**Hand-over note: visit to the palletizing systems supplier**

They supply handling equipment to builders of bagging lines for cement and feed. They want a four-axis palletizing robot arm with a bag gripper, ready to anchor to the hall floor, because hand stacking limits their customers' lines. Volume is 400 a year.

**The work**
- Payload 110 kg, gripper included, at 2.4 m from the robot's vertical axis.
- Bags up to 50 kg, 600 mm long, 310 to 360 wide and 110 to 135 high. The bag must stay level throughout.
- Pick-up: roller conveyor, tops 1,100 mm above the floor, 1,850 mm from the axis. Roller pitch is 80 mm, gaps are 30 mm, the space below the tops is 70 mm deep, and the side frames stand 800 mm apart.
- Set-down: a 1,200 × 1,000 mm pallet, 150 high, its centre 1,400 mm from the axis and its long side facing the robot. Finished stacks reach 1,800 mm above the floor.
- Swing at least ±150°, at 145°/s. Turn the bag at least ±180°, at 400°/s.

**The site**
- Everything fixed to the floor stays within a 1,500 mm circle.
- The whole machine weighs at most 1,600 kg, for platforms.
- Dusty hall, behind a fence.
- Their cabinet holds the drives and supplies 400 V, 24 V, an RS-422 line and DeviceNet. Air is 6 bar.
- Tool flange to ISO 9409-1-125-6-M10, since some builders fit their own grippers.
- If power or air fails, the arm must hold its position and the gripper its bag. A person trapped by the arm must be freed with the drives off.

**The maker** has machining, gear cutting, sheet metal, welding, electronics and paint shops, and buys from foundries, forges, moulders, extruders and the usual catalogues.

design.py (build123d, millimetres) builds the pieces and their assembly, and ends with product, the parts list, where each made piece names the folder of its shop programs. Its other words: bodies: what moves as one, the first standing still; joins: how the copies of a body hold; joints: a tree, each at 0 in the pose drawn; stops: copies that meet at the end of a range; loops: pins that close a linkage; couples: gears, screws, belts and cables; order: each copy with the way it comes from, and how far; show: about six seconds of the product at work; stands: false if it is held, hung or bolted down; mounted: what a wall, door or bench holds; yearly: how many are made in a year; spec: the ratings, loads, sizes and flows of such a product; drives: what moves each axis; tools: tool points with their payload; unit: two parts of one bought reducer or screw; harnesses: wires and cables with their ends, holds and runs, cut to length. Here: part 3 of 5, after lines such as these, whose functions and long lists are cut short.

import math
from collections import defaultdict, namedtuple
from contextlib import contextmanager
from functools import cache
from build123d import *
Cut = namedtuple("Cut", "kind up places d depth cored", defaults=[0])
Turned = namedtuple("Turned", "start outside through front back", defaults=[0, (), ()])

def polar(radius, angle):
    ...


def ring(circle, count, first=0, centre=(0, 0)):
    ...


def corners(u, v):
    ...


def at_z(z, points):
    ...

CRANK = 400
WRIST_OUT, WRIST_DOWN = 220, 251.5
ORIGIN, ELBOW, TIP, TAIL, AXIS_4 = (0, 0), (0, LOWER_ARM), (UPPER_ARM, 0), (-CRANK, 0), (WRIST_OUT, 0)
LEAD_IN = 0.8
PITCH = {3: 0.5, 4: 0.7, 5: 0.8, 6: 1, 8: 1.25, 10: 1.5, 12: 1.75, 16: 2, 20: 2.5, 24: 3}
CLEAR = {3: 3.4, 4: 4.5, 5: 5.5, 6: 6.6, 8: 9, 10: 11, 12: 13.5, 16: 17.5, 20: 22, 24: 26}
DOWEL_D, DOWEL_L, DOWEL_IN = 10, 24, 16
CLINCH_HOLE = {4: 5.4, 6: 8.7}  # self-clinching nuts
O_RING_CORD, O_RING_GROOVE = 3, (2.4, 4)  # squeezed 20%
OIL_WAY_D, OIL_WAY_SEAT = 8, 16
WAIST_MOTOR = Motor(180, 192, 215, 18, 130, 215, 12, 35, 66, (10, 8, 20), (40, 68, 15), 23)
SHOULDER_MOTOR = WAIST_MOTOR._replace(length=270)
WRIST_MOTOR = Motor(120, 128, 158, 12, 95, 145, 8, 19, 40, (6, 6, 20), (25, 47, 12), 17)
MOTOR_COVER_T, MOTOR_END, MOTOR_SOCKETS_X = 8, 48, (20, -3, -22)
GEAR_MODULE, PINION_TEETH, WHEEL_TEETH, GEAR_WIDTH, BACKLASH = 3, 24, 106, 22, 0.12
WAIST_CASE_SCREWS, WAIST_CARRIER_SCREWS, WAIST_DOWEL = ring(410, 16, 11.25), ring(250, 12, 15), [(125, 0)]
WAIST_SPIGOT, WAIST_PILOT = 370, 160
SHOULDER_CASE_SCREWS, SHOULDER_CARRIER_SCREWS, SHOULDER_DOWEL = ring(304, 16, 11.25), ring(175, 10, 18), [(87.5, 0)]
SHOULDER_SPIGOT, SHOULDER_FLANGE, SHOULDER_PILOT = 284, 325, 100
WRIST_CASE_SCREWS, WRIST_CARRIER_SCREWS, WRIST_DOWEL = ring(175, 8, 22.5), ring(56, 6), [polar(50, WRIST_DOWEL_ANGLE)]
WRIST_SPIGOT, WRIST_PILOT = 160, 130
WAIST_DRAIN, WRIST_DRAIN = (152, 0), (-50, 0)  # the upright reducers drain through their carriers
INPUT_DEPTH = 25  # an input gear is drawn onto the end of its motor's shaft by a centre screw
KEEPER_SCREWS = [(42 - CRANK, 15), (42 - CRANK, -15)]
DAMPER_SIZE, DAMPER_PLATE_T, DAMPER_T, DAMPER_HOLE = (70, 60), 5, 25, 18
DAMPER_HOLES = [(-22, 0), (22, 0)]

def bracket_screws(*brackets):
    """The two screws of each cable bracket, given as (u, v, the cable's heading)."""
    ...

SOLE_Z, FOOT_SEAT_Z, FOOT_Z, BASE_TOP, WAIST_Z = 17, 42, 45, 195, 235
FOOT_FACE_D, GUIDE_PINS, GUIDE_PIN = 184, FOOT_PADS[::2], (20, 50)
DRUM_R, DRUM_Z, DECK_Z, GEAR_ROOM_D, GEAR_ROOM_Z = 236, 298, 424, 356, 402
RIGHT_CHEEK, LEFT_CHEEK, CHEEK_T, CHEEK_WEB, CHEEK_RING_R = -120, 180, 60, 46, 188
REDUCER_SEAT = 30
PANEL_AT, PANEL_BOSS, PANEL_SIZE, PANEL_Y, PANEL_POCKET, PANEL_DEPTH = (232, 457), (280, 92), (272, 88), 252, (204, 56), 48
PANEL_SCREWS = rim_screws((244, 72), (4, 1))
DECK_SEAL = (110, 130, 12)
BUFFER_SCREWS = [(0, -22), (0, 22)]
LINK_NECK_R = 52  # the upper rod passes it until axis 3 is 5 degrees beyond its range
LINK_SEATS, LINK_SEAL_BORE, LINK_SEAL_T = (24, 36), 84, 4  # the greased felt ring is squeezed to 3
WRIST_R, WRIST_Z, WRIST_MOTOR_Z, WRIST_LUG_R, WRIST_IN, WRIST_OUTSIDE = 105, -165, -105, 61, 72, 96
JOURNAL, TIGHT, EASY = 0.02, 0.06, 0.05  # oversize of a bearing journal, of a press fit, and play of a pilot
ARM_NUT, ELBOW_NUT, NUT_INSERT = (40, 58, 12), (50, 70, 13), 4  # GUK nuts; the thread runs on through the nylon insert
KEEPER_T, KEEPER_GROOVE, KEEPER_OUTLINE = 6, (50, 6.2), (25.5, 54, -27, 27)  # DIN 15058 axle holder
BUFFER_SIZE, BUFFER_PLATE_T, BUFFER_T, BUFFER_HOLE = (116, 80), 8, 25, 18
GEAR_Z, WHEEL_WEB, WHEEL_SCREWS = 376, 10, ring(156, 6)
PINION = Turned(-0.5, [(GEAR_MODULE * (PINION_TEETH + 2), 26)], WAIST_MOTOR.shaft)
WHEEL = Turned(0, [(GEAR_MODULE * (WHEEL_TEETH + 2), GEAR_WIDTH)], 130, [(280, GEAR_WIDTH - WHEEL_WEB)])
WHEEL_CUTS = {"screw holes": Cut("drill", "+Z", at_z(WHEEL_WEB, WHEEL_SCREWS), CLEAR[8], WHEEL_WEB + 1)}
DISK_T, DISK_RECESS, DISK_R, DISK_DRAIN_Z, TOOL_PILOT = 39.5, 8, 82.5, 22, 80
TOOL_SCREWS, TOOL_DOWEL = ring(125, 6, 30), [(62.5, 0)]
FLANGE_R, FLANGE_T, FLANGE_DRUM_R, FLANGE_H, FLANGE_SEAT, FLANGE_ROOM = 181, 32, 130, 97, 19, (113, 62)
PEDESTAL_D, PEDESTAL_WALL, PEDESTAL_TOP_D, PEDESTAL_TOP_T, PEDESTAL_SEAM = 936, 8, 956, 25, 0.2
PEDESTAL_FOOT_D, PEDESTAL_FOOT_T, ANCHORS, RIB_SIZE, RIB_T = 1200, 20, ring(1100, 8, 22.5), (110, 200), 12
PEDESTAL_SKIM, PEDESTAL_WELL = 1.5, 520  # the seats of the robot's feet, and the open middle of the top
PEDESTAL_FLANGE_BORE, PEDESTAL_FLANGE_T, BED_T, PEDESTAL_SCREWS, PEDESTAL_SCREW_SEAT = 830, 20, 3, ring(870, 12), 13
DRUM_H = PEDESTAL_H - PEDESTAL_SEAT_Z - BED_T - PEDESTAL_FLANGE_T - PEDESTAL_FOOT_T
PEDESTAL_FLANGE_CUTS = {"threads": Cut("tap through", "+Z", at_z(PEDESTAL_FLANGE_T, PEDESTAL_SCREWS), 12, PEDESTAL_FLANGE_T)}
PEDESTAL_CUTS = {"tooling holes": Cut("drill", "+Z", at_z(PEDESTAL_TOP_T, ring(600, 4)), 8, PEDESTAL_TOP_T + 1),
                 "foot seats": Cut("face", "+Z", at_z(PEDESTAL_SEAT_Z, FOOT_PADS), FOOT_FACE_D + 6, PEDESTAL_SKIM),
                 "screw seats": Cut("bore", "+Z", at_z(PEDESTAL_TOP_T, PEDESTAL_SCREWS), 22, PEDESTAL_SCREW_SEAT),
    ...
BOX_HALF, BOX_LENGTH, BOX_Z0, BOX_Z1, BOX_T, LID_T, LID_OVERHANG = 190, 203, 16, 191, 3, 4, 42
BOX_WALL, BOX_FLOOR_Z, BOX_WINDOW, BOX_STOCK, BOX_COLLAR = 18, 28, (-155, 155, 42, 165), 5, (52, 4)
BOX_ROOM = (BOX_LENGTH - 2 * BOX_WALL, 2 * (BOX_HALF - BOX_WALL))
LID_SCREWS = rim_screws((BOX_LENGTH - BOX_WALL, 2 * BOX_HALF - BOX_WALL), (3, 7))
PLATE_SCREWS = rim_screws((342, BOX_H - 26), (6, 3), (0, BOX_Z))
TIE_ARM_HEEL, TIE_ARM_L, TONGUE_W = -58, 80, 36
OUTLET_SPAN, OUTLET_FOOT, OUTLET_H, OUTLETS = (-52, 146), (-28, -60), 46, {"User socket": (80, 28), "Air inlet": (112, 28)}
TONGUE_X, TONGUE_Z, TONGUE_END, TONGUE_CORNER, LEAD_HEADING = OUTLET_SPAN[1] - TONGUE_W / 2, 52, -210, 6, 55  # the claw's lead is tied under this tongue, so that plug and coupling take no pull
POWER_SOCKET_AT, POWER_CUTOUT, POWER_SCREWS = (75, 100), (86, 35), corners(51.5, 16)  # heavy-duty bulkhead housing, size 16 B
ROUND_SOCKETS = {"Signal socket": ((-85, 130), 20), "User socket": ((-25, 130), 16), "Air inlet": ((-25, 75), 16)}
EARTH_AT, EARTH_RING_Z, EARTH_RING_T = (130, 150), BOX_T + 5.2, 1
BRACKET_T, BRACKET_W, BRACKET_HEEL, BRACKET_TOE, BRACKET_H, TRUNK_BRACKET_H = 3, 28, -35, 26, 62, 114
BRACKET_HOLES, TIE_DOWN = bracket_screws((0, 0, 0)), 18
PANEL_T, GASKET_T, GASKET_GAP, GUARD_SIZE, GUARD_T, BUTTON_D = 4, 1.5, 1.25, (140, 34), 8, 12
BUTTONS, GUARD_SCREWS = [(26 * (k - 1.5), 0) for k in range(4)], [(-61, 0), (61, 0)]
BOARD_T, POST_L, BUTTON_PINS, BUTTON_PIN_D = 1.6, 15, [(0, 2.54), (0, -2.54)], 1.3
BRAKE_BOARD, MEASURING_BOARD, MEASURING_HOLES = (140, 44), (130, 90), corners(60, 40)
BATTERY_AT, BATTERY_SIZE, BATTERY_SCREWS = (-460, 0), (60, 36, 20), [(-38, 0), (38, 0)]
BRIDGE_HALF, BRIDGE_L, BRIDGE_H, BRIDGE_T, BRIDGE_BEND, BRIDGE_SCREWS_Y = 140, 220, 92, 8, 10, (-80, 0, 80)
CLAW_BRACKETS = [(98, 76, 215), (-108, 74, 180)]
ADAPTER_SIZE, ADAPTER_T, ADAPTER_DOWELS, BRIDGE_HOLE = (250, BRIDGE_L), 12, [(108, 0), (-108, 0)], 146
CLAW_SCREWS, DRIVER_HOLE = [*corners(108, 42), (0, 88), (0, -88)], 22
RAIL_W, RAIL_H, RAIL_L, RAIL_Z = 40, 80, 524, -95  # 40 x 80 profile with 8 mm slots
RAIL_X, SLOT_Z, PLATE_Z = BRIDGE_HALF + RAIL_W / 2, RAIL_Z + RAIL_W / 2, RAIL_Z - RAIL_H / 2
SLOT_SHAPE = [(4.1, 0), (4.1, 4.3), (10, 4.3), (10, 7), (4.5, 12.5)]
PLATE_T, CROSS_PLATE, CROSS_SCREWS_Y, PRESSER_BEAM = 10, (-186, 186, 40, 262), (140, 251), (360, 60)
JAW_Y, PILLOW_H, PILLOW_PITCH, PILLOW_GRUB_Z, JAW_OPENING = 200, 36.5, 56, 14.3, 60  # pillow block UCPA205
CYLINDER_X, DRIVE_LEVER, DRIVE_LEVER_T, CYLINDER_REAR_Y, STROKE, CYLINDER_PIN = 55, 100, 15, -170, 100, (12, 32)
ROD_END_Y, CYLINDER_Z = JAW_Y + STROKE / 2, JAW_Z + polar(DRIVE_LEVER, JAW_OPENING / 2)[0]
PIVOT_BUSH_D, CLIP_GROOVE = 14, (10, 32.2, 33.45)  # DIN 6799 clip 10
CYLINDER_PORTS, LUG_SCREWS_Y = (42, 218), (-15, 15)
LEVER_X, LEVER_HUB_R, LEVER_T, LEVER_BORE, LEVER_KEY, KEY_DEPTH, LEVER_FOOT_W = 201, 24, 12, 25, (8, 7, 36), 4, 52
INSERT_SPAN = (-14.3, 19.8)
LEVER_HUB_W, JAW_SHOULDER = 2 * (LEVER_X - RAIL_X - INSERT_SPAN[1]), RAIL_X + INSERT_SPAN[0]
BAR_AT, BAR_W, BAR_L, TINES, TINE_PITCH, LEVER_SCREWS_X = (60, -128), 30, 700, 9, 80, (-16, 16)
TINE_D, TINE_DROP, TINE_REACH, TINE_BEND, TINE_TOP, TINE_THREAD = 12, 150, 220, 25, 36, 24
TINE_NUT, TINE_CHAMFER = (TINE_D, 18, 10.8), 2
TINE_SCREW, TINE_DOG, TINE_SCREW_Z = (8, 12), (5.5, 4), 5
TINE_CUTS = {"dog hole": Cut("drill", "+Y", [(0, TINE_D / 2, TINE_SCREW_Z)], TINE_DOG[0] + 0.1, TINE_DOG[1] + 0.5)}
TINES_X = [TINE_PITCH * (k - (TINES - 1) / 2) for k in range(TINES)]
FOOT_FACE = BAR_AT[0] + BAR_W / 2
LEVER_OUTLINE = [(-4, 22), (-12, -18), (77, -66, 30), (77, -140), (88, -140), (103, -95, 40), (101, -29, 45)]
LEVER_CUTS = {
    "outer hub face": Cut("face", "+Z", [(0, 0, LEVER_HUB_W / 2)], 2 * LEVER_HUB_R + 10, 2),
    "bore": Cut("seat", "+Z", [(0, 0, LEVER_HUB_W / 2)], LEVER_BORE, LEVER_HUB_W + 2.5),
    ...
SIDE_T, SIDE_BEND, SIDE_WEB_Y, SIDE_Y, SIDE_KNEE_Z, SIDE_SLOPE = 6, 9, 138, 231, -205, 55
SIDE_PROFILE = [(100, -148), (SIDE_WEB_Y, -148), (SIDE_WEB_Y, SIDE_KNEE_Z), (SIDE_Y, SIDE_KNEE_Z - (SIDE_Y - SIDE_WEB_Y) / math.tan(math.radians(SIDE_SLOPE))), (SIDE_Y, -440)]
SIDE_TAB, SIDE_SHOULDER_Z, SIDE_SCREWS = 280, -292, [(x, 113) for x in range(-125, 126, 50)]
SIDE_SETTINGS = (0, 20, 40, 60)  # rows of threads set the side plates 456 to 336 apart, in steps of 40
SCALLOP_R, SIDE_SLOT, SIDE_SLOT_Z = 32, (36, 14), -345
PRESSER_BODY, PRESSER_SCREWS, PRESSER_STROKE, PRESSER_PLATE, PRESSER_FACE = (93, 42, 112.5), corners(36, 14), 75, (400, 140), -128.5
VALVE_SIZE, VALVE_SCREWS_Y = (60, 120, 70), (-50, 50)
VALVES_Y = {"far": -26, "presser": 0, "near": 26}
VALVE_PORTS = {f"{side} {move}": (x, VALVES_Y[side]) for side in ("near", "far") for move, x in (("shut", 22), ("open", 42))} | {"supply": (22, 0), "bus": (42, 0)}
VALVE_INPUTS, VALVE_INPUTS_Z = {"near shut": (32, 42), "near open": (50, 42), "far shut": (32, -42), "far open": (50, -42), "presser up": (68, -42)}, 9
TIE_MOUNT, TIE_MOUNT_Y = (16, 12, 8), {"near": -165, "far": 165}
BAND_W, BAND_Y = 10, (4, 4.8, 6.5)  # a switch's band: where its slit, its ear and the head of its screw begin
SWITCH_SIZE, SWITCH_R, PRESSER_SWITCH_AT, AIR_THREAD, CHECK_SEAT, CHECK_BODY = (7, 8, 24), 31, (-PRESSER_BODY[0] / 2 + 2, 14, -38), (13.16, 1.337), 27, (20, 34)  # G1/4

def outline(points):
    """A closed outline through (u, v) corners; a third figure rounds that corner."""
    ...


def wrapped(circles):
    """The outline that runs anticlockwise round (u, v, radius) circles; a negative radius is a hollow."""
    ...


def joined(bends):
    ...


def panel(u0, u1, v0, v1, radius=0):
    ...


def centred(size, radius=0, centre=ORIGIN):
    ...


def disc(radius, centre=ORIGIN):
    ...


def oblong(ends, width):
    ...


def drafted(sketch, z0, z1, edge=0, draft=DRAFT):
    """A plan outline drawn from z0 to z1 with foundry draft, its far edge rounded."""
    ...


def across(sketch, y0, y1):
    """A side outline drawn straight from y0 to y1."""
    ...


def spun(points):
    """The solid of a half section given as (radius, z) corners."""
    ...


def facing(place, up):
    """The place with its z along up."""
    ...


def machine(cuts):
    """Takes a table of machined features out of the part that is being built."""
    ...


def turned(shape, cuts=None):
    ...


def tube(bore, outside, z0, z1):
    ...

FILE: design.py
def tooth_gaps(teeth):
    """The gaps between involute teeth with a pressure angle of 20 degrees; the first tooth lies on +x."""
    pitch, pressure = GEAR_MODULE * teeth / 2, math.radians(20)
    base, tip, root = pitch * math.cos(pressure), pitch + GEAR_MODULE + 0.5, pitch - 1.25 * GEAR_MODULE
    foot = max(base, root + 0.38 * GEAR_MODULE)

    def half(radius):
        angle = math.acos(base / radius)
        return math.degrees(math.pi / 2 / teeth - BACKLASH / 2 / pitch + math.tan(pressure) - pressure - math.tan(angle) + angle)

    blend = math.degrees(0.3 * GEAR_MODULE / root)
    flank = [(r, half(r)) for r in (tip, (tip + foot) / 2, foot)]
    fillet_arc = [flank[-1], (root + 0.3 * (foot - root), half(foot) + 0.42 * blend), (root, half(foot) + 1.3 * blend)]
    arcs = [(flank, -1), (fillet_arc, -1), (fillet_arc[::-1], 1), (flank[::-1], 1)]
    gap = joined([[Vector(polar(r, side * (180 / teeth - angle))) for r, angle in arc] for arc, side in arcs])
    with BuildSketch() as gaps:
        with PolarLocations(0, teeth, 180 / teeth):
            add(gap)
    return gaps.sketch


def keyway(shaft, key):
    return panel(0, (shaft + key[1]) / 2 + 0.3, -key[0] / 2, key[0] / 2)


def make_waist_pinion():
    with BuildPart() as part:
        add(turned(PINION))
        extrude(tooth_gaps(PINION_TEETH), PINION.outside[0][1], both=True, mode=Mode.SUBTRACT)
        extrude(keyway(WAIST_MOTOR.shaft, WAIST_MOTOR.key), 40, both=True, mode=Mode.SUBTRACT)
    return part.part


def make_waist_wheel():
    with BuildPart() as part:
        add(turned(WHEEL, WHEEL_CUTS))
        extrude(tooth_gaps(WHEEL_TEETH), GEAR_WIDTH, dir=(0, 0, 1), mode=Mode.SUBTRACT)
    return part.part


# ================================================================ pieces from sheet, plate and bar
def pierced(blank, *holes):
    """A flat outline less (diameter, places) patterns of holes and less other sketches."""
    with BuildSketch() as sketch:
        add(blank)
        for hole in holes:
            if isinstance(hole, tuple):
                with Locations(*hole[1]):
                    Circle(hole[0] / 2, mode=Mode.SUBTRACT)
            else:
                add(hole, mode=Mode.SUBTRACT)
    return sketch.sketch


def plate(flat, thickness, cuts=None):
    with BuildPart() as part:
        extrude(flat, thickness, dir=(0, 0, 1))
        machine(cuts or {})
    return part.part


def folded(middle, thickness, radius):
    """The section of a bent sheet along its middle line."""
    points, left, right = [Vector(p) for p in middle], [], []
    normals = [Vector(0, 0, 1).cross(b - a).normalized() for a, b in zip(points, points[1:])]
    for point, before, after in zip(points, [normals[0], *normals], [*normals, normals[-1]]):
        shift, turn = (before + after) * (thickness / 2 / (1 + before.dot(after))), round(before.cross(after).Z, 6)
        left.append((*tuple(point + shift)[:2], bool(turn) * (radius + thickness * (turn < 0))))
        right.append((*tuple(point - shift)[:2], bool(turn) * (radius + thickness * (turn > 0))))
    return outline(right + left[::-1])


def tapped(places, size, thickness):
    return {"threads": Cut("tap through", "+Z", at_z(thickness, places), size, thickness)}


def pedestal_top_flat():
    return pierced(disc(PEDESTAL_TOP_D / 2), (PEDESTAL_WELL, [ORIGIN]))


def make_pedestal_top():
    return plate(pedestal_top_flat(), PEDESTAL_TOP_T, PEDESTAL_CUTS)


def pedestal_flange_flat():
    return pierced(disc(PEDESTAL_TOP_D / 2), (PEDESTAL_FLANGE_BORE, [ORIGIN]))


def make_pedestal_flange():
    return plate(pedestal_flange_flat(), PEDESTAL_FLANGE_T, PEDESTAL_FLANGE_CUTS)


def make_resin_bed():
    return plate(pierced(pedestal_flange_flat(), (CLEAR[12], PEDESTAL_SCREWS)), BED_T)


def pedestal_foot_flat():
    return pierced(disc(PEDESTAL_FOOT_D / 2), (PEDESTAL_D - 100, [ORIGIN]), (CLEAR[24], ANCHORS))


def make_pedestal_foot():
    return plate(pedestal_foot_flat(), PEDESTAL_FOOT_T)


def pedestal_rib_flat():
    return outline([(0, 15), (15, 0), (RIB_SIZE[0], 0), (RIB_SIZE[0], 20), (20, RIB_SIZE[1]), (0, RIB_SIZE[1])])


def make_pedestal_rib():
    return plate(pedestal_rib_flat(), RIB_T)


def make_pedestal_drum():
    with BuildPart() as part:
        revolve(Plane.XZ * panel(PEDESTAL_D / 2 - PEDESTAL_WALL, PEDESTAL_D / 2, 0, DRUM_H), Axis.Z, 360 - PEDESTAL_SEAM)
    return part.part


def box_lid_flat():
    return pierced(panel(-BOX_LENGTH / 2 - LID_OVERHANG, BOX_LENGTH / 2, -BOX_HALF, BOX_HALF, 4), (CLEAR[6], LID_SCREWS))


def make_box_lid():
    return plate(box_lid_flat(), LID_T)


def lid_gasket_flat():
    return pierced(centred((BOX_LENGTH, 2 * BOX_HALF), 4), (CLEAR[6], LID_SCREWS), centred(BOX_ROOM, 8))


def make_lid_gasket():
    return plate(lid_gasket_flat(), GASKET_T)


def plate_blank():
    return pierced(panel(3 - BOX_HALF, BOX_HALF - 3, BOX_Z0, BOX_Z1, 4), (CLEAR[6], PLATE_SCREWS))


def plate_gasket_flat():
    return pierced(plate_blank(), panel(*BOX_WINDOW, 12))


def make_plate_gasket():
    return plate(plate_gasket_flat(), GASKET_T)


SOCKET_NUTS = [(POWER_SOCKET_AT[0] + u, POWER_SOCKET_AT[1] + v) for u, v in POWER_SCREWS]
CONNECTOR_CUTS = tapped([EARTH_AT], 6, BOX_T)  # the thread makes the contact; a nut holds the stud


def connector_plate_flat():
    return pierced(plate_blank(), (CLINCH_HOLE[4], SOCKET_NUTS),
                   centred(POWER_CUTOUT, 2, POWER_SOCKET_AT), *((d + 0.5, [at]) for at, d in ROUND_SOCKETS.values()))


def make_connector_plate():
    return plate(connector_plate_flat(), BOX_T, CONNECTOR_CUTS)


def tie_slots(level):
    return [oblong([(-4, level + side * 8), (4, level + side * 8)], 4) for side in (1, -1)]


def tongue_slots(u, v, heading=0):
    """For a tie round a cable that runs at this angle to v."""
    return [Pos(u, v) * Rot(0, 0, 90 + heading) * slot for slot in tie_slots(0)]

def make_tie_arm():
    with BuildPart() as part:
        heel = TIE_ARM_HEEL + BRACKET_T / 2
        extrude(Plane.YZ * folded([(heel, TIE_ARM_L), (heel, BRACKET_T / 2), (BRACKET_TOE, BRACKET_T / 2)], BRACKET_T, BRACKET_T), TONGUE_W / 2, both=True)
        with Locations(*BRACKET_HOLES):
            Hole(CLEAR[5] / 2)
        add([across(slot, TIE_ARM_HEEL, 0) for slot in tongue_slots(0, TIE_ARM_L - TIE_DOWN)], mode=Mode.SUBTRACT)
    return part.part


def bracket(height, hole):
    with BuildPart() as part:
        heel = BRACKET_HEEL + BRACKET_T / 2
        extrude(Plane.YZ * folded([(heel, height), (heel, BRACKET_T / 2), (BRACKET_TOE, BRACKET_T / 2)], BRACKET_T, BRACKET_T), BRACKET_W / 2, both=True)
        with Locations(*BRACKET_HOLES):
            Hole(hole / 2)
        add([across(slot, BRACKET_HEEL, 0) for slot in tie_slots(height - TIE_DOWN)], mode=Mode.SUBTRACT)
    return part.part


def make_arm_bracket():
    return bracket(BRACKET_H, CLINCH_HOLE[6])


def make_cable_bracket():
    return bracket(BRACKET_H, CLEAR[5])


def make_trunk_bracket():
    return bracket(TRUNK_BRACKET_H, CLEAR[5])


def make_outlet_bracket():
    """Stands on the wrist motor's cover, and carries the socket, the air coupling and the tie of the tool's lead."""
    toe, heel, level = OUTLET_FOOT[0], OUTLET_FOOT[1] + BRACKET_T / 2, TONGUE_Z + BRACKET_T / 2
    with BuildPart() as part:
        extrude(Plane.YZ.offset(OUTLET_SPAN[0]) * folded([(heel, OUTLET_H), (heel, BRACKET_T / 2), (toe, BRACKET_T / 2)], BRACKET_T, BRACKET_T), OUTLET_SPAN[1] - OUTLET_SPAN[0], dir=(1, 0, 0))
        extrude(Plane.YZ.offset(TONGUE_X) * folded([(heel, OUTLET_H), (heel, level), (TONGUE_END, level)], BRACKET_T, BRACKET_T), TONGUE_W / 2, both=True)
        fillet(part.edges().filter_by(Axis.Z).group_by(Axis.Y)[0], TONGUE_CORNER)
        add([drafted(slot, TONGUE_Z, TONGUE_Z + BRACKET_T, draft=0) for slot in tongue_slots(TONGUE_X, TONGUE_END + TIE_DOWN, LEAD_HEADING)], mode=Mode.SUBTRACT)
        with Locations(*cover_screws(WRIST_MOTOR)[2:]):
            Hole(CLEAR[5] / 2)
        add([across(disc(ROUND_SOCKETS[name][1] / 2 + 0.25, at), OUTLET_FOOT[1], toe) for name, at in OUTLETS.items()], mode=Mode.SUBTRACT)
    return part.part


def motor_section(motor):
    half, cut = motor.square / 2, motor.flats / math.sqrt(2) - motor.square / 2
    return outline([(*point, 8) for (u, v), (p, q), swap in zip(corners(half, cut), corners(cut, half), (1, -1, 1, -1)) for point in [(u, v), (p, q)][::swap]])


def cover_screws(motor):
    return ring(motor.flats - 16, 4, 45)


def motor_cover_cuts(motor):
    return {"screw seats": Cut("spot", "+Z", at_z(MOTOR_COVER_T, cover_screws(motor)), 10, 4),
            "centre recess": Cut("bore", "+Z", at_z(MOTOR_COVER_T, [ORIGIN]), motor.square / 2 - 10, 1),
            "screw holes": Cut("drill", "+Z", at_z(MOTOR_COVER_T - 4, cover_screws(motor)), CLEAR[5], MOTOR_COVER_T - 3.5)}


KEY_CUTS = {"key thread": Cut("tap through", "+Z", at_z(MOTOR_COVER_T - 1, [ORIGIN]), 12, MOTOR_COVER_T - 1)}  # a plug closes it


def make_motor_cover():
    return plate(motor_section(WAIST_MOTOR), MOTOR_COVER_T, motor_cover_cuts(WAIST_MOTOR) | KEY_CUTS)


def make_wrist_motor_cover():
    return plate(motor_section(WRIST_MOTOR), MOTOR_COVER_T, motor_cover_cuts(WRIST_MOTOR))


def motor_gasket_flat(motor):
    return pierced(motor_section(motor), (motor.square - 32, [ORIGIN]), (CLEAR[5], cover_screws(motor)))


def make_motor_gasket():
    return plate(motor_gasket_flat(WAIST_MOTOR), GASKET_T)


def make_wrist_motor_gasket():
    return plate(motor_gasket_flat(WRIST_MOTOR), GASKET_T)


def panel_cover_flat():
    return pierced(centred(PANEL_SIZE, 12), (CLEAR[5], PANEL_SCREWS), (BUTTON_D + 0.2, BUTTONS), (CLEAR[3], GUARD_SCREWS))


def make_panel_cover():
    return plate(panel_cover_flat(), PANEL_T)


def panel_gasket_flat():
    return pierced(centred(PANEL_SIZE, 12), (CLEAR[5], PANEL_SCREWS), centred(PANEL_POCKET, 12))


def make_panel_gasket():
    return plate(panel_gasket_flat(), GASKET_T)


GUARD_CUTS = {"screw holes": Cut("drill", "+Z", at_z(GUARD_T, GUARD_SCREWS), CLEAR[3], GUARD_T + 1)}


def button_guard_flat():
    return pierced(centred(GUARD_SIZE, 16), (21, BUTTONS))


def make_button_guard():
    return plate(button_guard_flat(), GUARD_T, GUARD_CUTS)


def link_seal_flat():
    return pierced(disc(LINK_NECK_R - 1), (LINK_SEAL_BORE, [ORIGIN]))


def make_link_seal():
    return plate(link_seal_flat(), LINK_SEAL_T)


def keeper_plate_flat():
    return pierced(panel(*KEEPER_OUTLINE, 8), (CLEAR[8], [(x + CRANK, z) for x, z in KEEPER_SCREWS]))


def make_keeper_plate():
    return plate(keeper_plate_flat(), KEEPER_T)


def buffer_flat(hole):
    return pierced(centred(BUFFER_SIZE, 8), (hole, BUFFER_SCREWS))


def make_buffer_plate():
    return plate(buffer_flat(CLEAR[8]), BUFFER_PLATE_T)


def make_buffer_pad():
    return plate(buffer_flat(BUFFER_HOLE), BUFFER_T)


def damper_flat(hole):
    return pierced(centred(DAMPER_SIZE, 6), (hole, DAMPER_HOLES))


def make_damper_plate():
    return plate(damper_flat(CLEAR[6]), DAMPER_PLATE_T)


def make_damper_pad():
    return plate(damper_flat(DAMPER_HOLE), DAMPER_T)


def make_brake_board():
    pins = [(x + u, y + v) for x, y in BUTTONS for u, v in BUTTON_PINS]
    return plate(pierced(centred(BRAKE_BOARD), (3.2, GUARD_SCREWS), (BUTTON_PIN_D, pins)), BOARD_T)


def make_measuring_board():
    return plate(pierced(centred(MEASURING_BOARD), (3.2, MEASURING_HOLES)), BOARD_T)


# ================================================================ claw
BRIDGE_CUTS = {"dowels": Cut("ream", "+Z", at_z(-ADAPTER_T, ADAPTER_DOWELS), DOWEL_D + 0.1, BRIDGE_T + 1),
               "screw holes": Cut("drill", "+Z", at_z(-ADAPTER_T, CLAW_SCREWS), CLEAR[8], BRIDGE_T + 1)}
ADAPTER_CUTS = {"ring seat": Cut("seat", "+Z", at_z(ADAPTER_T, [ORIGIN]), TOOL_PILOT - 4, ADAPTER_T + 0.5, 70),
                "dowels": Cut("ream", "+Z", at_z(ADAPTER_T, TOOL_DOWEL + ADAPTER_DOWELS), DOWEL_D, ADAPTER_T + 1),
                "claw threads": Cut("tap through", "+Z", at_z(ADAPTER_T, CLAW_SCREWS), 8, ADAPTER_T),
                "bracket threads": Cut("tap through", "+Z", at_z(ADAPTER_T, bracket_screws(*CLAW_BRACKETS)), 5, ADAPTER_T)}


def tool_adapter_flat():
    return pierced(centred(ADAPTER_SIZE, 4), (CLEAR[10], TOOL_SCREWS), (ADAPTER_CUTS["ring seat"].cored, [ORIGIN]))


def make_tool_adapter():
    return plate(tool_adapter_flat(), ADAPTER_T, ADAPTER_CUTS)


def make_claw_bridge():
    half, top = BRIDGE_HALF - BRIDGE_T / 2, -ADAPTER_T - BRIDGE_T / 2
    with BuildPart() as part:
        extrude(Plane.XZ * folded([(-half, -BRIDGE_H), (-half, top), (half, top), (half, -BRIDGE_H)], BRIDGE_T, BRIDGE_BEND), BRIDGE_L / 2, both=True)
        Hole(BRIDGE_HOLE / 2)
        with Locations(*[facing((BRIDGE_HALF, y, SLOT_Z), "+X") for y in BRIDGE_SCREWS_Y]):
            Hole(CLEAR[8] / 2)
        machine(BRIDGE_CUTS)
    return part.part


def rail_section():
    """Outline and voids of the slotted profile, its width along u."""
    w, h, points = RAIL_W / 2, RAIL_H / 2, []
    for corner, along, slots in (((-w, -h), (1, 0), [w]), ((w, -h), (0, 1), [w, 3 * w]), ((w, h), (-1, 0), [w]), ((-w, h), (0, -1), [w, 3 * w])):
        shape = [(slot + side * s, depth) for slot in slots for side, flank in ((-1, SLOT_SHAPE), (1, SLOT_SHAPE[::-1])) for s, depth in flank]
        points += [corner, *((corner[0] + along[0] * s - along[1] * depth, corner[1] + along[1] * s + along[0] * depth) for s, depth in shape)]
    return points, [[(17, -6), (17, 6), (8, 6), (4, 11), (-4, 11), (-8, 6), (-17, 6), (-17, -6), (-8, -6), (-4, -11), (4, -11), (8, -6)], *(ring(6.8, 12, 0, (0, v)) for v in (w, -w))]


PILLOW_SCREWS_Y = [JAW_Y + side * PILLOW_PITCH / 2 for side in (1, -1)]
CROSS_SCREWS = [(x, y) for x in (RAIL_X, -RAIL_X) for y in CROSS_SCREWS_Y]
CROSS_PLATE_CUTS = tapped([(x, y - inward) for x, y in SIDE_SCREWS for inward in SIDE_SETTINGS], 6, PLATE_T) | {
    "pillow holes": Cut("countersunk", "+Z", [(x, y, PLATE_T) for x in (RAIL_X, -RAIL_X) for y in PILLOW_SCREWS_Y], CLEAR[10], PLATE_T + 1)}


def make_claw_rail():
    points, voids = rail_section()
    with BuildPart() as part:
        extrude(pierced(outline(points), *map(outline, voids)), RAIL_L / 2, both=True)
    return part.part


LUG_SCREWS = [(-CYLINDER_X, y - CYLINDER_REAR_Y) for y in LUG_SCREWS_Y]


def cross_plate_flat():
    notch = panel(CYLINDER_X - 12, CYLINDER_X + 12, 138, 300, 6)
    return pierced(panel(*CROSS_PLATE, 6), notch, (CLEAR[8], CROSS_SCREWS + LUG_SCREWS), (DRIVER_HOLE, CLAW_SCREWS))


def make_cross_plate():
    return plate(cross_plate_flat(), PLATE_T, CROSS_PLATE_CUTS)


PRESSER_BEAM_CUTS = {"holes": Cut("drill", "+Z", at_z(PLATE_T, PRESSER_SCREWS), CLEAR[6], PLATE_T + 1)}


def presser_beam_flat():
    return pierced(centred(PRESSER_BEAM, 6), (CLEAR[8], [(RAIL_X, 0), (-RAIL_X, 0)]))


def make_presser_beam():
    return plate(presser_beam_flat(), PLATE_T, PRESSER_BEAM_CUTS)


def presser_plate_flat():
    return pierced(centred(PRESSER_PLATE, 40), (CLEAR[6], PRESSER_SCREWS), (DRIVER_HOLE, CLAW_SCREWS[:4]))


def make_presser_plate():
    return plate(presser_plate_flat(), SIDE_T)


def pin_hole(u, v):
    return {"pin hole": Cut("ream", "+Z", [(u, v, DRIVE_LEVER_T)], PIVOT_BUSH_D, DRIVE_LEVER_T + 1)}


def drive_lever_flat():
    return pierced(wrapped([(0, 0, 34), (DRIVE_LEVER, 0, 15)]), (40.4, [ORIGIN]))


def make_drive_lever():
    return plate(drive_lever_flat(), DRIVE_LEVER_T, pin_hole(DRIVE_LEVER, 0))


LUG_CUTS = pin_hole(0, CYLINDER_Z - PLATE_Z) | {"threads": Cut("tap", "-Y", [(u, 0, DRIVE_LEVER_T / 2) for u in LUG_SCREWS_Y], 8, 12)}


def cylinder_lug_flat():
    top = CYLINDER_Z - PLATE_Z + 14
    return outline([(-24, 0), (24, 0), (24, 20, 10), (13, top, 13), (-13, top, 13), (-24, 20, 10)])


def make_cylinder_lug():
    return plate(cylinder_lug_flat(), DRIVE_LEVER_T, LUG_CUTS)


def claw_lever_form():
    foot = panel(FOOT_FACE - 2, FOOT_FACE + 16, BAR_AT[1] - 17, BAR_AT[1] + 17, 2)
    with BuildPart() as form:
        for sketch, half, edge in ((outline(LEVER_OUTLINE), LEVER_T / 2, 2.5), (disc(LEVER_HUB_R), LEVER_HUB_W / 2 + 2, 4), (foot, LEVER_FOOT_W / 2, 0)):
            add([drafted(sketch, 0, side * half, edge) for side in (1, -1)])
    return form.part


def make_claw_lever():
    with BuildPart() as part:
        add(claw_lever_form())
        machine(LEVER_CUTS)
        extrude(keyway(LEVER_BORE, LEVER_KEY), LEVER_HUB_W, both=True, mode=Mode.SUBTRACT)
    return part.part


BAR_CUTS = {"tine holes": Cut("drill", "+Z", [(x, 0, BAR_W / 2) for x in TINES_X], TINE_D + 0.1, BAR_W + 1),
            "set screw threads": Cut("tap through", "+Y", [(x, BAR_W / 2, TINE_SCREW_Z) for x in TINES_X], TINE_SCREW[0], 11),
            "lever threads": Cut("tap", "+Y", [(side * LEVER_X + x, BAR_W / 2, 0) for side in (1, -1) for x in LEVER_SCREWS_X], 8, 19)}


def make_tine_bar():
    with BuildPart() as part:
        Box(BAR_L, BAR_W, BAR_W)
        machine(BAR_CUTS)
    return part.part


def make_tine():
    with BuildPart() as part:
        with BuildLine(Plane.YZ):
            FilletPolyline((0, TINE_TOP), (0, -TINE_DROP), (-TINE_REACH, -TINE_DROP), radius=TINE_BEND)
        with BuildSketch(Plane.XY.offset(TINE_TOP)):
            Circle(TINE_D / 2)
        sweep()
        chamfer(part.faces().sort_by(Axis.Y)[0].edges(), TINE_CHAMFER)
        chamfer(part.faces().sort_by(Axis.Z)[-1].edges(), TINE_CHAMFER)
        machine(TINE_CUTS)
    return part.part


SIDE_CUTS = {"screw holes": Cut("drill", "+Z", at_z(PLATE_Z - PLATE_T, SIDE_SCREWS), CLEAR[6], SIDE_T + 1)}


def side_plate_blank(top):
    """The side plate seen from the side, with a scallop and a slot between each pair of tines."""
    bottom, tab, end = SIDE_PROFILE[-1][1], SIDE_TAB / 2, BAR_L / 2
    gaps = [x + TINE_PITCH / 2 for x in TINES_X[:-1]]
    half = [(end, bottom, 4), (end, SIDE_SHOULDER_Z, 6), (tab, SIDE_SHOULDER_Z, 6), (tab, top)]
    slots = [oblong([(x, SIDE_SLOT_Z + side * (SIDE_SLOT[0] - SIDE_SLOT[1]) / 2) for side in (1, -1)], SIDE_SLOT[1]) for x in gaps]
    return pierced(outline(half + [(-u, *rest) for u, *rest in half[::-1]]), (2 * SCALLOP_R, [(x, bottom - 4) for x in gaps]), *slots)


def make_side_plate():
    with BuildPart() as part:
        extrude(Plane.YZ * folded(SIDE_PROFILE, SIDE_T, SIDE_BEND), BAR_L / 2, both=True)
        extrude(Plane.XZ * side_plate_blank(PLATE_Z), 2 * JAW_Y, both=True, mode=Mode.INTERSECT)
        machine(SIDE_CUTS)
    return part.part


# ================================================================ bought parts, to their catalogue sizes
PLAY = 0.1
SHAFT_THREAD = 24  # the tapped centre hole of a motor's shaft
HAND_KEY = 6  # the hexagon key that opens the plug in a large motor's cover, then holds and turns the shaft behind it
SHOULDER_INPUT = Turned(45, [(56, CHEEK_T + FLANGE_H - SHOULDER_MOTOR.shaft_length + INPUT_DEPTH)], CLEAR[12], [(SHOULDER_MOTOR.shaft, INPUT_DEPTH)], [(20, 15)])
WRIST_INPUT = Turned(-180, [(32, WRIST_MOTOR_Z - WRIST_MOTOR.shaft_length + INPUT_DEPTH)], CLEAR[8], [(WRIST_MOTOR.shaft, INPUT_DEPTH)], [(15, 11)])


def hexagon(flats):
    return outline(ring(flats / math.cos(math.radians(30)), 6))


def make_screw(size, length):
    head, key = {3: (5.5, 2.5), 4: (7, 3), 5: (8.5, 4), 6: (10, 5), 8: (13, 6), 10: (16, 8), 12: (18, 10), 16: (24, 14)}[size]
    with BuildPart() as part:
        add(spun([(0, -length), (size / 2 - 0.5, -length), (size / 2, 0.5 - length), (size / 2, 0), (head / 2, 0), (head / 2, 0.9 * size), (0.44 * head, size), (0, size)]))
        extrude(Pos(0, 0, size) * hexagon(key), -0.55 * size, mode=Mode.SUBTRACT)
    return part.part


def make_button_screw(length):
    with BuildPart() as part:
        add(spun([(0, -length), (3, -length), (3, 0), (5.25, 0), (5.25, 0.5), (3.8, 3.3, 3), (0, 3.3)]))
        extrude(Pos(0, 0, 3.3) * hexagon(4), -2.2, mode=Mode.SUBTRACT)
    return part.part


def make_countersunk_screw():
    with BuildPart() as part:
        add(spun([(0, -20), (4, -20), (5, -19), (5, -6.2), (11.2, 0), (0, 0)]))
        extrude(hexagon(6), -4.4, mode=Mode.SUBTRACT)
    return part.part


def make_set_screw(size, length):
    with BuildPart() as part:
        add(spun([(0, -length), (size / 3, -length), (size / 2, size / 6 - length), (size / 2, 0), (0, 0)]))
        extrude(hexagon(size / 2), -size / 2, mode=Mode.SUBTRACT)
    return part.part


def make_dog_screw():
    (size, length), (dog, nose) = TINE_SCREW, TINE_DOG
    with BuildPart() as part:
        add(spun([(0, -length), (dog / 2, -length), (dog / 2, nose - length), (size / 2, nose - length), (size / 2, 0), (0, 0)]))
        extrude(hexagon(size / 2), -size / 2, mode=Mode.SUBTRACT)
    return part.part


def make_nut(size, flats, height):
    with BuildPart() as part:
        extrude(hexagon(flats), height)
        add(spun([(size / 2, 0), (flats / 2 - 0.2, 0), (flats / 2 + 0.85 * height, height / 2), (flats / 2 - 0.2, height), (size / 2, height)]), mode=Mode.INTERSECT)
    return part.part


def make_tine_lock_nut():
    with BuildPart() as part:
        add([make_nut(*TINE_NUT), spun([(TINE_D / 2, TINE_NUT[2]), (8.4, TINE_NUT[2]), (7.2, 14.4), (TINE_D / 2, 14.4)])])
    return part.part


def make_clinch_nut(size):
    shank, (body, height) = CLINCH_HOLE[size] / 2, {4: (7.9, 2), 6: (11, 4)}[size]
    return spun([(size / 2, -0.9), (shank, -0.9), (shank, 0), (body / 2, 0), (body / 2, height), (size / 2, height)])


def make_foot_bolt():
    with BuildPart() as part:
        add([make_nut(0, 36, 15), tube(0, 24, -70, 0)])
    return part.part


def make_eye_bolt():
    with BuildPart() as part:
        add(spun([(0, -27), (8, -27), (8, 0), (17.5, 0), (17.5, 4), (9, 12), (0, 12)]))
        with Locations(Plane.XZ * Pos(0, 32)):
            Torus(24.5, 7)
    return part.part


def make_oil_plug():
    with BuildPart() as part:
        add(turned(Turned(-11, [(12, 0), (18, 5)])))
        extrude(Pos(0, 0, 5) * hexagon(6), -6, mode=Mode.SUBTRACT)
    return part.part


def make_lock_nut(bore, outside, width):
    with BuildPart() as part:
        add(spun([(bore / 2, 0), (outside / 2 - 4, 0), (outside / 2, 2), (outside / 2, width - NUT_INSERT), (outside / 2 - 3, width - NUT_INSERT), (outside / 2 - 4, width), (bore / 2, width)]))
        with PolarLocations(outside / 2, 4):
            Box(5, 6, 2 * width, mode=Mode.SUBTRACT)
    return part.part


def make_dowel(d, length):
    return turned(Turned(0, [(d, length)]))


def make_guide_pin():
    r, length = GUIDE_PIN[0] / 2, GUIDE_PIN[1]
    return spun([(0, 0), (r - 2, 0), (r, 2), (r, length - 2), (r - 2, length), (0, length)])


def make_diamond_pin(size):
    """Its head stands on z = 0 and bears on two lands, toward +y and -y."""
    land, half, wide = size.land / 2, size.d / 2, size.width / 2
    head = outline([(wide, 0), (land, half), (-land, half), (-wide, 0), (-land, -half), (land, -half)])
    shank, length = (size.shank[0] + JOURNAL) / 2, size.shank[1]
    with BuildPart() as part:
        add(spun([(0, -length), (shank - LEAD_IN, -length), (shank, LEAD_IN - length), (shank, 0), (half, 0), (half, size.height - size.lead), (half - size.lead / 2, size.height), (0, size.height)]))
        extrude(pierced(disc(size.d), head), size.height, dir=(0, 0, 1), mode=Mode.SUBTRACT)
    return part.part


def make_cylinder_pin():
    shank, (groove, start, end) = CYLINDER_PIN[0] - EASY, CLIP_GROOVE
    return turned(Turned(-3, [(18, 0), (shank, start), (groove, end), (shank, end + 3)]))


def make_pin_clip():
    return plate(pierced(disc(10), (CLIP_GROOVE[0], [ORIGIN]), panel(0, 11, -4.3, 4.3)), 1.2)


def make_pivot_bush():
    return tube(CYLINDER_PIN[0], PIVOT_BUSH_D + TIGHT, 0, DRIVE_LEVER_T)


def make_key():
    width, height, length = LEVER_KEY
    return plate(oblong([(0, side * (length - width) / 2) for side in (1, -1)], width), height)


def make_o_ring(bore):
    with BuildPart() as part:
        Torus((bore + O_RING_CORD) / 2, O_RING_CORD / 2)
    return part.part


def o_ring_groove(spigot, z):
    return tube(spigot - 2 * O_RING_GROOVE[0], spigot + 2, z - O_RING_GROOVE[1] / 2, z + O_RING_GROOVE[1] / 2)


def make_shaft_seal(bore, outside, width):
    r, big = bore / 2, outside / 2
    return spun([(r + 1.5, 0), (big, 0), (big, width), (big - 2, width), (big - 2, 2), (r + 3, 2), (r + 3, width - 1), (r, width - 1), (r, width - 3)])


def make_bearing_ring(size, outer, tapered=False):
    """One ring of a rolling bearing; the inner one is drawn with its rollers and cage."""
    bore, outside, width = size
    track = 0.19 * bore + 0.31 * outside + outer * PLAY / 2
    race = [(track - 2.5, 0), (track + 2.5, width)] if tapered else [(track - 2, 0), (track - 2, 3), (track + 1, 6), (track + 1, width - 6), (track - 2, width - 3), (track - 2, width)]
    seat = (outside if outer else bore) / 2
    return spun([*race, (seat, width), (seat, 0)])


def motor_layout(motor):
    """Where the stator, the brake and the rear bearing lie along a motor."""
    bulkhead = motor.length - 20 - motor.bearing[2]
    return (motor.flange + 10, bulkhead - 34), (bulkhead - 26, bulkhead), bulkhead


def motor_sockets(motor):
    """The mouths of the power, brake and resolver sockets."""
    return [(x, -motor.square / 2 - 8, motor.length - 24) for x in MOTOR_SOCKETS_X]


def make_motor_housing(motor):
    stator, _, bulkhead = motor_layout(motor)
    bore, outside, width = motor.bearing
    with BuildPart() as part:
        extrude(centred((motor.square,) * 2, 10), motor.flange)
        extrude(motor_section(motor), motor.length)
        seam = pierced(centred((motor.square + 2,) * 2), motor_section(motor._replace(square=motor.square - 2, flats=motor.flats - 2)))
        extrude(Pos(0, 0, motor.length - MOTOR_END) * seam, 1.5, dir=(0, 0, 1), mode=Mode.SUBTRACT)
        add([Pos(screw) * tube(0, 3.5 * motor.screw, motor.flange, motor.length - MOTOR_END) for screw in ring(motor.circle, 4, 45)], mode=Mode.SUBTRACT)  # corner flutes
        add(turned(Turned(-9, [(motor.spigot - EASY, 1)])))
        for socket, d in zip(motor_sockets(motor), (motor.plug + 2, 9, 14)):
            add(facing(socket, "-Y") * tube(0, d, -9, 0))
        add(across(centred((72, 34), 10, (0, motor.length - 24)), -motor.square / 2 - 4, 1 - motor.square / 2))
        rooms = [(bore + 1, -10, motor.length), (outside, stator[0] - 6 - width, bulkhead + width), (motor.square - 20, stator[0] - 6, bulkhead), (motor.square - 36, bulkhead + width, motor.length)]
        for d, z0, z1 in rooms:
            add(tube(0, d, z0, z1), mode=Mode.SUBTRACT)
        add(o_ring_groove(motor.spigot, -4.5), mode=Mode.SUBTRACT)
        machine({"flange holes": Cut("spot", "+Z", at_z(motor.flange, ring(motor.circle, 4, 45)), CLEAR[motor.screw], motor.flange),
                 "cover threads": Cut("spot", "+Z", at_z(motor.length, cover_screws(motor)), 5, 14)})
    return part.part


def make_motor_stator(motor):
    return tube(motor.square / 2 + 1, motor.square - 20, *motor_layout(motor)[0])


def make_motor_rotor(motor):
    stator, _, bulkhead = motor_layout(motor)
    journal, (width, height, length) = motor.bearing[0] - PLAY / 2, motor.key
    with BuildPart() as part:
        add(turned(Turned(-motor.shaft_length, [(motor.shaft, 26 - motor.shaft_length), (journal, stator[0] - 6 + PLAY), (journal + 6, stator[0]), (motor.square / 2, stator[1]),
                                                (journal + 6, bulkhead - PLAY), (journal, bulkhead + motor.bearing[2]), (12, motor.length - 5)])))
        extrude(Pos(0, 0, motor.length - 5) * hexagon(HAND_KEY), -12, mode=Mode.SUBTRACT)
        extrude(Pos(0, 0, 3 - motor.shaft_length) * panel(0, (motor.shaft + height) / 2, -width / 2, width / 2), length)
        add(tube(0, motor.screw, -motor.shaft_length, SHAFT_THREAD - motor.shaft_length), mode=Mode.SUBTRACT)
    return part.part


def make_motor_brake(motor):
    return tube(motor.bearing[0] + 7, motor.square - 30, 0, 26)


def make_motor_bearing(motor):
    return tube(*motor.bearing[:2], 0, motor.bearing[2])


def make_resolver():
    return turned(Turned(0, [(78, 4), (52, 16)], 13, back=[(44, 2)]))


def reducer_case(shape, collar, groove_z, holes, rib=None):
    """The pin ring of a cycloidal reducer, with the track of its main bearings. rib: the height and width of those between the screws' heads."""
    with BuildPart() as part:
        add(turned(shape))
        if rib:
            (neck, z), (flange, _) = shape.outside[:2]
            gusset = across(outline([(neck / 2 - 4, z - rib[0]), (flange / 2 - 3, z - rib[0] / 3), (flange / 2 - 3, z), (neck / 2 - 4, z)]), -rib[1] / 2, rib[1] / 2)
            with PolarLocations(0, len(holes.places)):
                add(gusset)
        add([tube(0, collar[0] + PLAY, collar[1] - PLAY / 2, collar[2] + PLAY / 2), o_ring_groove(round(shape.outside[-1][0]), groove_z)], mode=Mode.SUBTRACT)
        machine({"holes": holes})
    return part.part


def input_gear(shape, motor):
    with BuildPart() as part:
        add(turned(shape))
        extrude(Pos(0, 0, shape.outside[-1][1]) * keyway(motor.shaft, motor.key), -shape.front[0][1], mode=Mode.SUBTRACT)
    return part.part


def make_waist_case():
    return reducer_case(Turned(WAIST_Z + 3, [(384, 270), (438, DRUM_Z), (WAIST_SPIGOT - EASY, 330)], 340 + PLAY), (356, 255, 310), 312,
                        Cut("spot", "+Z", at_z(DRUM_Z, WAIST_CASE_SCREWS), CLEAR[12], 28), (24, 36))


def make_waist_carrier():
    with BuildPart() as part:
        add(turned(Turned(WAIST_Z - 7, [(WAIST_PILOT - EASY, WAIST_Z), (340, 255), (356, 310), (340, 345), (DECK_SEAL[0], DECK_Z - 1)], 100)))
        add([tube(DECK_SEAL[0], 150 + PLAY, 300 - PLAY / 2, 346), tube(DECK_SEAL[0], 164, 316, 336 + PLAY / 2)], mode=Mode.SUBTRACT)
        machine({"threads": Cut("spot", "-Z", at_z(WAIST_Z, WAIST_CARRIER_SCREWS), 16, 32), "dowel": Cut("spot", "-Z", at_z(WAIST_Z, WAIST_DOWEL), DOWEL_D + EASY, 10),
                 "oil way": Cut("spot", "-Z", at_z(WAIST_Z, [WAIST_DRAIN]), OIL_WAY_D, 110)})
    return part.part


def make_waist_input():
    return turned(Turned(300, [(150, 317), (162, 336), (150, 356), (180, GEAR_Z), (WHEEL.through - EASY, GEAR_Z + 9)], DECK_SEAL[0] + 4),
                  {"threads": Cut("spot", "+Z", at_z(GEAR_Z, WHEEL_SCREWS), 8, 19)})


def make_shoulder_case():
    spigot = SHOULDER_SPIGOT - EASY
    return reducer_case(Turned(-2, [(spigot, REDUCER_SEAT), (SHOULDER_FLANGE, CHEEK_T), (spigot, 78)], 240 + PLAY), (260, 15, 62), 69,
                        Cut("spot", "+Z", at_z(CHEEK_T, SHOULDER_CASE_SCREWS), CLEAR[12], CHEEK_T - REDUCER_SEAT))


def make_shoulder_carrier():
    with BuildPart() as part:
        add(turned(Turned(-17, [(SHOULDER_PILOT - EASY, -10), (240, 15), (260, 62), (240, 76), (215, 105)], 0, [(58, 62)])))
        machine({"seats": Cut("spot", "+Z", at_z(105, SHOULDER_CARRIER_SCREWS), 26, 20), "holes": Cut("spot", "+Z", at_z(85, SHOULDER_CARRIER_SCREWS), CLEAR[16], 95),
                 "dowel": Cut("spot", "-Z", at_z(-10, SHOULDER_DOWEL), DOWEL_D + EASY, 10)})
    return part.part


def make_shoulder_input():
    return input_gear(SHOULDER_INPUT, SHOULDER_MOTOR)


def make_wrist_case():
    return reducer_case(Turned(-203, [(158, -187), (190, WRIST_Z), (WRIST_SPIGOT - EASY, -150)], WRIST_PILOT + PLAY), (142, -195, -160), -157,
                        Cut("spot", "+Z", at_z(WRIST_Z, WRIST_CASE_SCREWS), CLEAR[8], 22), (14, 30))


def make_wrist_carrier():
    face = DISK_T - WRIST_DOWN
    with BuildPart() as part:
        add(turned(Turned(face, [(WRIST_PILOT - EASY, -195), (142, -160), (WRIST_PILOT, -151), (110, -142)], 0, [(34, 40)])))
        machine({"threads": Cut("spot", "-Z", at_z(face, WRIST_CARRIER_SCREWS), 10, 24), "dowel": Cut("spot", "-Z", at_z(face, WRIST_DOWEL), DOWEL_D + EASY, 10),
                 "oil way": Cut("spot", "-Z", at_z(face, [WRIST_DRAIN]), OIL_WAY_D, 70)})
    return part.part


def make_wrist_input():
    return input_gear(WRIST_INPUT, WRIST_MOTOR)


def make_power_socket():
    with BuildPart() as part:
        extrude(pierced(centred((113, 43), 4), (CLEAR[4], POWER_SCREWS)), 4)
        extrude(centred((93, 43), 6), 29)
        extrude(centred((84, 34), 3), -22)
        extrude(Pos(0, 0, 29) * pierced(centred((85, 35), 4), (2.5, [(16 * (k - 2), 7 * (row - 1.5)) for k in range(5) for row in range(4)])), -14, mode=Mode.SUBTRACT)
    return part.part


def make_round_socket(thread):
    return turned(Turned(-16, [(thread, 0), (thread + 7, 4), (thread + 1, 20)], 0, [(thread - 6, 2)]))


def make_push_button():
    with BuildPart() as part:
        add(turned(Turned(-PANEL_T - POST_L, [(BUTTON_D, 0), (17, 2), (9, 6)])))
        with Locations((0, 2.54, -PANEL_T - POST_L), (0, -2.54, -PANEL_T - POST_L)):
            Cylinder(0.5, 7)
    return part.part


def make_board_post():
    return plate(pierced(hexagon(5.5), (3, [ORIGIN])), POST_L)


def make_board_pillar():
    with BuildPart() as part:
        extrude(hexagon(5.5), POST_L)
        add(tube(0, 3, -6, 0))
        add(tube(0, 3, POST_L - 8, POST_L), mode=Mode.SUBTRACT)
    return part.part


def make_battery():
    with BuildPart() as part:
        extrude(pierced(centred((BATTERY_SIZE[0] + 28, BATTERY_SIZE[1]), 4), (CLEAR[4], BATTERY_SCREWS)), 4)
        extrude(centred(BATTERY_SIZE, 4), BATTERY_SIZE[2])
    return part.part


def make_cable_seal(hole, bundle, length):
    return spun([(bundle / 2, -3), (hole / 2 + 4, -3), (hole / 2 + 4, 0), (hole / 2 + 0.2, 0), (hole / 2 + 0.2, length), (bundle / 2, length)])


def make_slot_nut():
    with BuildPart() as part:
        extrude(Plane.YZ * outline([(-7, -4.3), (-7, -9), (-4.6, -11.4), (4.6, -11.4), (7, -9), (7, -4.3)]), 11, both=True)
        Hole(4)
    return part.part

def make_tie_mount():
    length, width, height = TIE_MOUNT
    (neck, _), (_, lip) = SLOT_SHAPE[:2]
    half = [(length / 2, height), (length / 2, 0), (neck, 0), (neck, -lip), (neck + 0.5, -lip), (neck - 1, -lip - 3)]
    with BuildPart() as part:
        add(across(outline(half + [(-u, v) for u, v in half[::-1]]), -width / 2, width / 2))
        add([across(gap, -width, width) for gap in (panel(-3.5, 3.5, 3, 6), panel(-2.5, 2.5, -lip - 4, 0))], mode=Mode.SUBTRACT)
    return part.part


def make_pillow_block():
    with BuildPart() as part:
        extrude(Plane.YZ * outline([(-42, PILLOW_H), (-37, -36, 34), (37, -36, 34), (42, PILLOW_H)]), 11, both=True)
        extrude(Pos(0, 0, PILLOW_H) * centred((38, 84)), -12)
        add([Plane.YZ * tube(0, 36 + PLAY, -20, 20), Plane.YZ * tube(0, 44 + PLAY, -8 - PLAY / 2, 8 + PLAY / 2)], mode=Mode.SUBTRACT)
        machine({"threads": Cut("spot", "+Z", [(0, y - JAW_Y, PILLOW_H) for y in PILLOW_SCREWS_Y], 10, 15)})
    return part.part


def make_pillow_insert():
    return turned(Turned(INSERT_SPAN[0], [(36, -8), (44, 8), (36, INSERT_SPAN[1])], LEVER_BORE), {"thread": Cut("spot", "+X", [(18, 0, PILLOW_GRUB_Z)], 6, 8)})


def clevis(pin_z, z0, z1, slot):
    with BuildPart() as part:
        extrude(Plane.YZ * pierced(panel(-15, 15, z0, z1, 6), (CYLINDER_PIN[0], [(0, pin_z)])), CYLINDER_PIN[1] / 2, both=True)
        extrude(Plane.YZ * panel(-20, 20, *slot), (DRIVE_LEVER_T + 0.4) / 2, both=True, mode=Mode.SUBTRACT)
    return part.part


def make_cylinder_barrel():
    with BuildPart() as part:
        add([turned(Turned(26, [(58, 58), (54, 202), (58, 234), (34, 250)])), clevis(0, -15, 34, (-20, 24))])
        with Locations((0, 33, CYLINDER_PORTS[1])):
            Box(14, 20, 14)
        machine({"seat": Cut("face", "+Y", [(0, CHECK_SEAT, CYLINDER_PORTS[0])], 24, 3), "port": Cut("spot", "+Y", [(0, CHECK_SEAT, CYLINDER_PORTS[0])], AIR_THREAD[0], 12)})
        add([tube(0, 50, 75, 75 + 30 + STROKE), tube(0, 20 + PLAY, 100, 260)], mode=Mode.SUBTRACT)
    return part.part


def make_cylinder_rod():
    pin = ROD_END_Y - CYLINDER_REAR_Y
    with BuildPart() as part:
        add([turned(Turned(75 + STROKE, [(50 - PLAY, 105 + STROKE), (20, pin - 44)])), clevis(pin, pin - 46, pin + 15, (pin - 36, pin + 20))])
        add(Pos(0, 0, pin - 54) * make_nut(0, 24, 8))
    return part.part


def make_check_valve():
    """Screws into a cylinder's port. The hose comes in along x, the pilot line along -y."""
    with BuildPart() as part:
        add(turned(Turned(-9, [(AIR_THREAD[0], 0), (CHECK_BODY[0], CHECK_BODY[1] - 6)])))
        extrude(Pos(0, 0, CHECK_BODY[1]) * hexagon(17), -6)
        add([facing((0, 0, 16), "+X") * tube(0, 12, 0, 22), facing((0, 0, 22), "-Y") * tube(0, 9, 0, 16)])
    return part.part


def make_jaw_switch():
    """A magnetic switch on its band clamp."""
    slit, ear, head = BAND_Y
    with BuildPart() as part:
        add([tube(54, 56, -BAND_W / 2, BAND_W / 2), across(centred((8, BAND_W), 0, (SWITCH_R, 0)), ear, head)])
        with Locations((SWITCH_R, 0)):
            Box(*SWITCH_SIZE)
        add(across(centred((16, BAND_W), 0, (SWITCH_R, 0)), slit, ear), mode=Mode.SUBTRACT)
        add([across(disc(d / 2, (SWITCH_R, 0)), y0, y1) for d, y0, y1 in ((3, 0, slit), (CLEAR[3], ear, head))], mode=Mode.SUBTRACT)
    return part.part


def make_presser_switch():
    return plate(centred((4, 4)), SWITCH_SIZE[2])


def make_pressure_switch():
    return plate(centred((30, 28), 3), 25)


def make_presser_cylinder():
    with BuildPart() as part:
        extrude(pierced(centred(PRESSER_BODY, 4), centred((4, 4), 0, PRESSER_SWITCH_AT)), -PRESSER_BODY[2])
        add([tube(0, 25, -32 - PRESSER_STROKE, -20), tube(0, 12 + PLAY, PRESSER_FACE, -30),
             *(Pos(x, 0) * tube(0, 14 + PLAY, PRESSER_FACE, -2) for x in (28, -28))], mode=Mode.SUBTRACT)
        machine({"threads": Cut("spot", "+Z", at_z(0, PRESSER_SCREWS), 6, 13)})
    return part.part


def make_presser_slide():
    with BuildPart() as part:
        extrude(Pos(0, 0, PRESSER_FACE) * pierced(centred(PRESSER_BODY, 4), (6, PRESSER_SCREWS)), 10)
        add([turned(Turned(PRESSER_FACE + 5, [(12, -32), (25 - PLAY, -20)])), *(Pos(x, 0) * tube(0, 14, PRESSER_FACE + 5, -4) for x in (28, -28))])
    return part.part


def make_valve_block():
    """x out from the rail, y along it, z = 0 at the rail's upper slot."""
    depth, length, height = VALVE_SIZE
    with BuildPart() as part:
        extrude(Plane.YZ * pierced(panel(-length / 2, length / 2, 15 - height, 15, 4), (CLEAR[8], [(y, 0) for y in VALVE_SCREWS_Y])), BRIDGE_T)
        extrude(Pos(0, 0, 15) * panel(0, depth + 20, -40, 40), -30)
        for y in VALVES_Y.values():
            extrude(Pos(0, 0, -15) * panel(10, depth + 14, y - 11, y + 11, 2), 32 - height)
        with Locations(*at_z(20, VALVE_PORTS.values())):
            Cylinder(6, 10)
        add([across(disc(4, (x, VALVE_INPUTS_Z)), 0, y) for x, y in VALVE_INPUTS.values()])
    return part.part


# ================================================================ the list of pieces
WHITE, BLACK_PAINT = "#e4e1d8 paint", "black paint"
# The iron is EN-GJS-500-7, the A356 is aged to T6 at the foundry, and 42CrMo4 bar comes quenched and tempered
IRON, CAST_ALUMINIUM, ALUMINIUM, STEEL, SHAFT_STEEL = "ductile iron", "aluminium A356", "aluminium 6061-T6", "mild steel S235", "alloy steel 42CrMo4"
STAINLESS, GALVANISED, RUBBER, ACETAL = "stainless steel 420", "galvanised steel DX51D", "rubber NBR", "acetal (POM)"
MADE = {name: (material, finish) for names, material, finish in [
    (["Base", "Frame", "Lower arm", "Crank", "Upper arm", "Parallel rod", "Lower rod", "Upper rod", "Link", "Motor flange"], IRON, WHITE),
    (["Connector box"], CAST_ALUMINIUM, "#c9cacb paint"),
    (["Wrist housing"], CAST_ALUMINIUM, WHITE),
    (["Claw lever"], IRON, "#b01828 paint"),
    (["Arm cap", "Link cap", "Eye cap", "Motor cover", "Wrist motor cover"], ALUMINIUM, WHITE),
    (["Stub shaft", "Link shaft", "Rod pin", "Clevis pin", "Support journal"], SHAFT_STEEL, "blackened steel"),
    (["Turning disk", "Clevis spacer"], SHAFT_STEEL, WHITE),
    (["Stop pin"], "structural steel S355", WHITE),
    (["Waist pinion", "Waist wheel"], SHAFT_STEEL, "steel"),
    (["End washer", "Pinion washer", "Eye ring", "Centring ring", "Buffer plate", "Damper plate", "Keeper plate", "Cylinder lug"], STEEL, "zinc steel"),
    (["Pedestal foot", "Pedestal drum", "Pedestal flange", "Pedestal top", "Pedestal rib", "Drive lever"], STEEL, BLACK_PAINT),
    (["Jaw shaft"], "structural steel S355", BLACK_PAINT),
    (["Panel cover"], STEEL, WHITE),
    (["Claw bridge", "Box lid"], STEEL, "zinc steel"),
    (["Connector plate", "Arm bracket", "Cable bracket", "Trunk bracket", "Tie arm", "Outlet bracket"], GALVANISED, "zinc steel"),
    (["Damper pad", "Buffer pad", "Panel gasket", "Lid gasket", "Plate gasket", "Motor gasket", "Wrist motor gasket"], RUBBER, "black rubber"),
    (["Cable guide", "Button guard", "Thrust washer", "Clevis washer"], ACETAL, "black plastic"),
    (["Claw rail"], "aluminium 6063-T6", "aluminium"),
    (["Tool adapter", "Cross plate", "Presser beam", "Tine bar"], ALUMINIUM, "aluminium"),
    (["Side plate", "Presser plate"], "aluminium 5052-H32", "aluminium"),
    (["Tine"], STAINLESS, "stainless steel"),
    (["Link seal"], "felt", "felt"),
    (["Brake board", "Measuring board"], "FR4", "green plastic"),
] for name in names}


def threads(places, z0, z1, d, pitch=None, male=False):
    return {"threads": [{"male": male, "d": d, "pitch": pitch or PITCH[d], "from": [x, y, z0], "to": [x, y, z1]} for x, y in places]}


def unit(name, finish="steel", material="steel", **parts):
    """The parts of one bought article: each is its mass in grams, or that and further words."""
    return {part.replace("_", " "): {"bought": name, "finish": finish, "material": material, **({"grams": words[0], **words[1]} if isinstance(words, tuple) else {"grams": words})}
            for part, words in parts.items()}
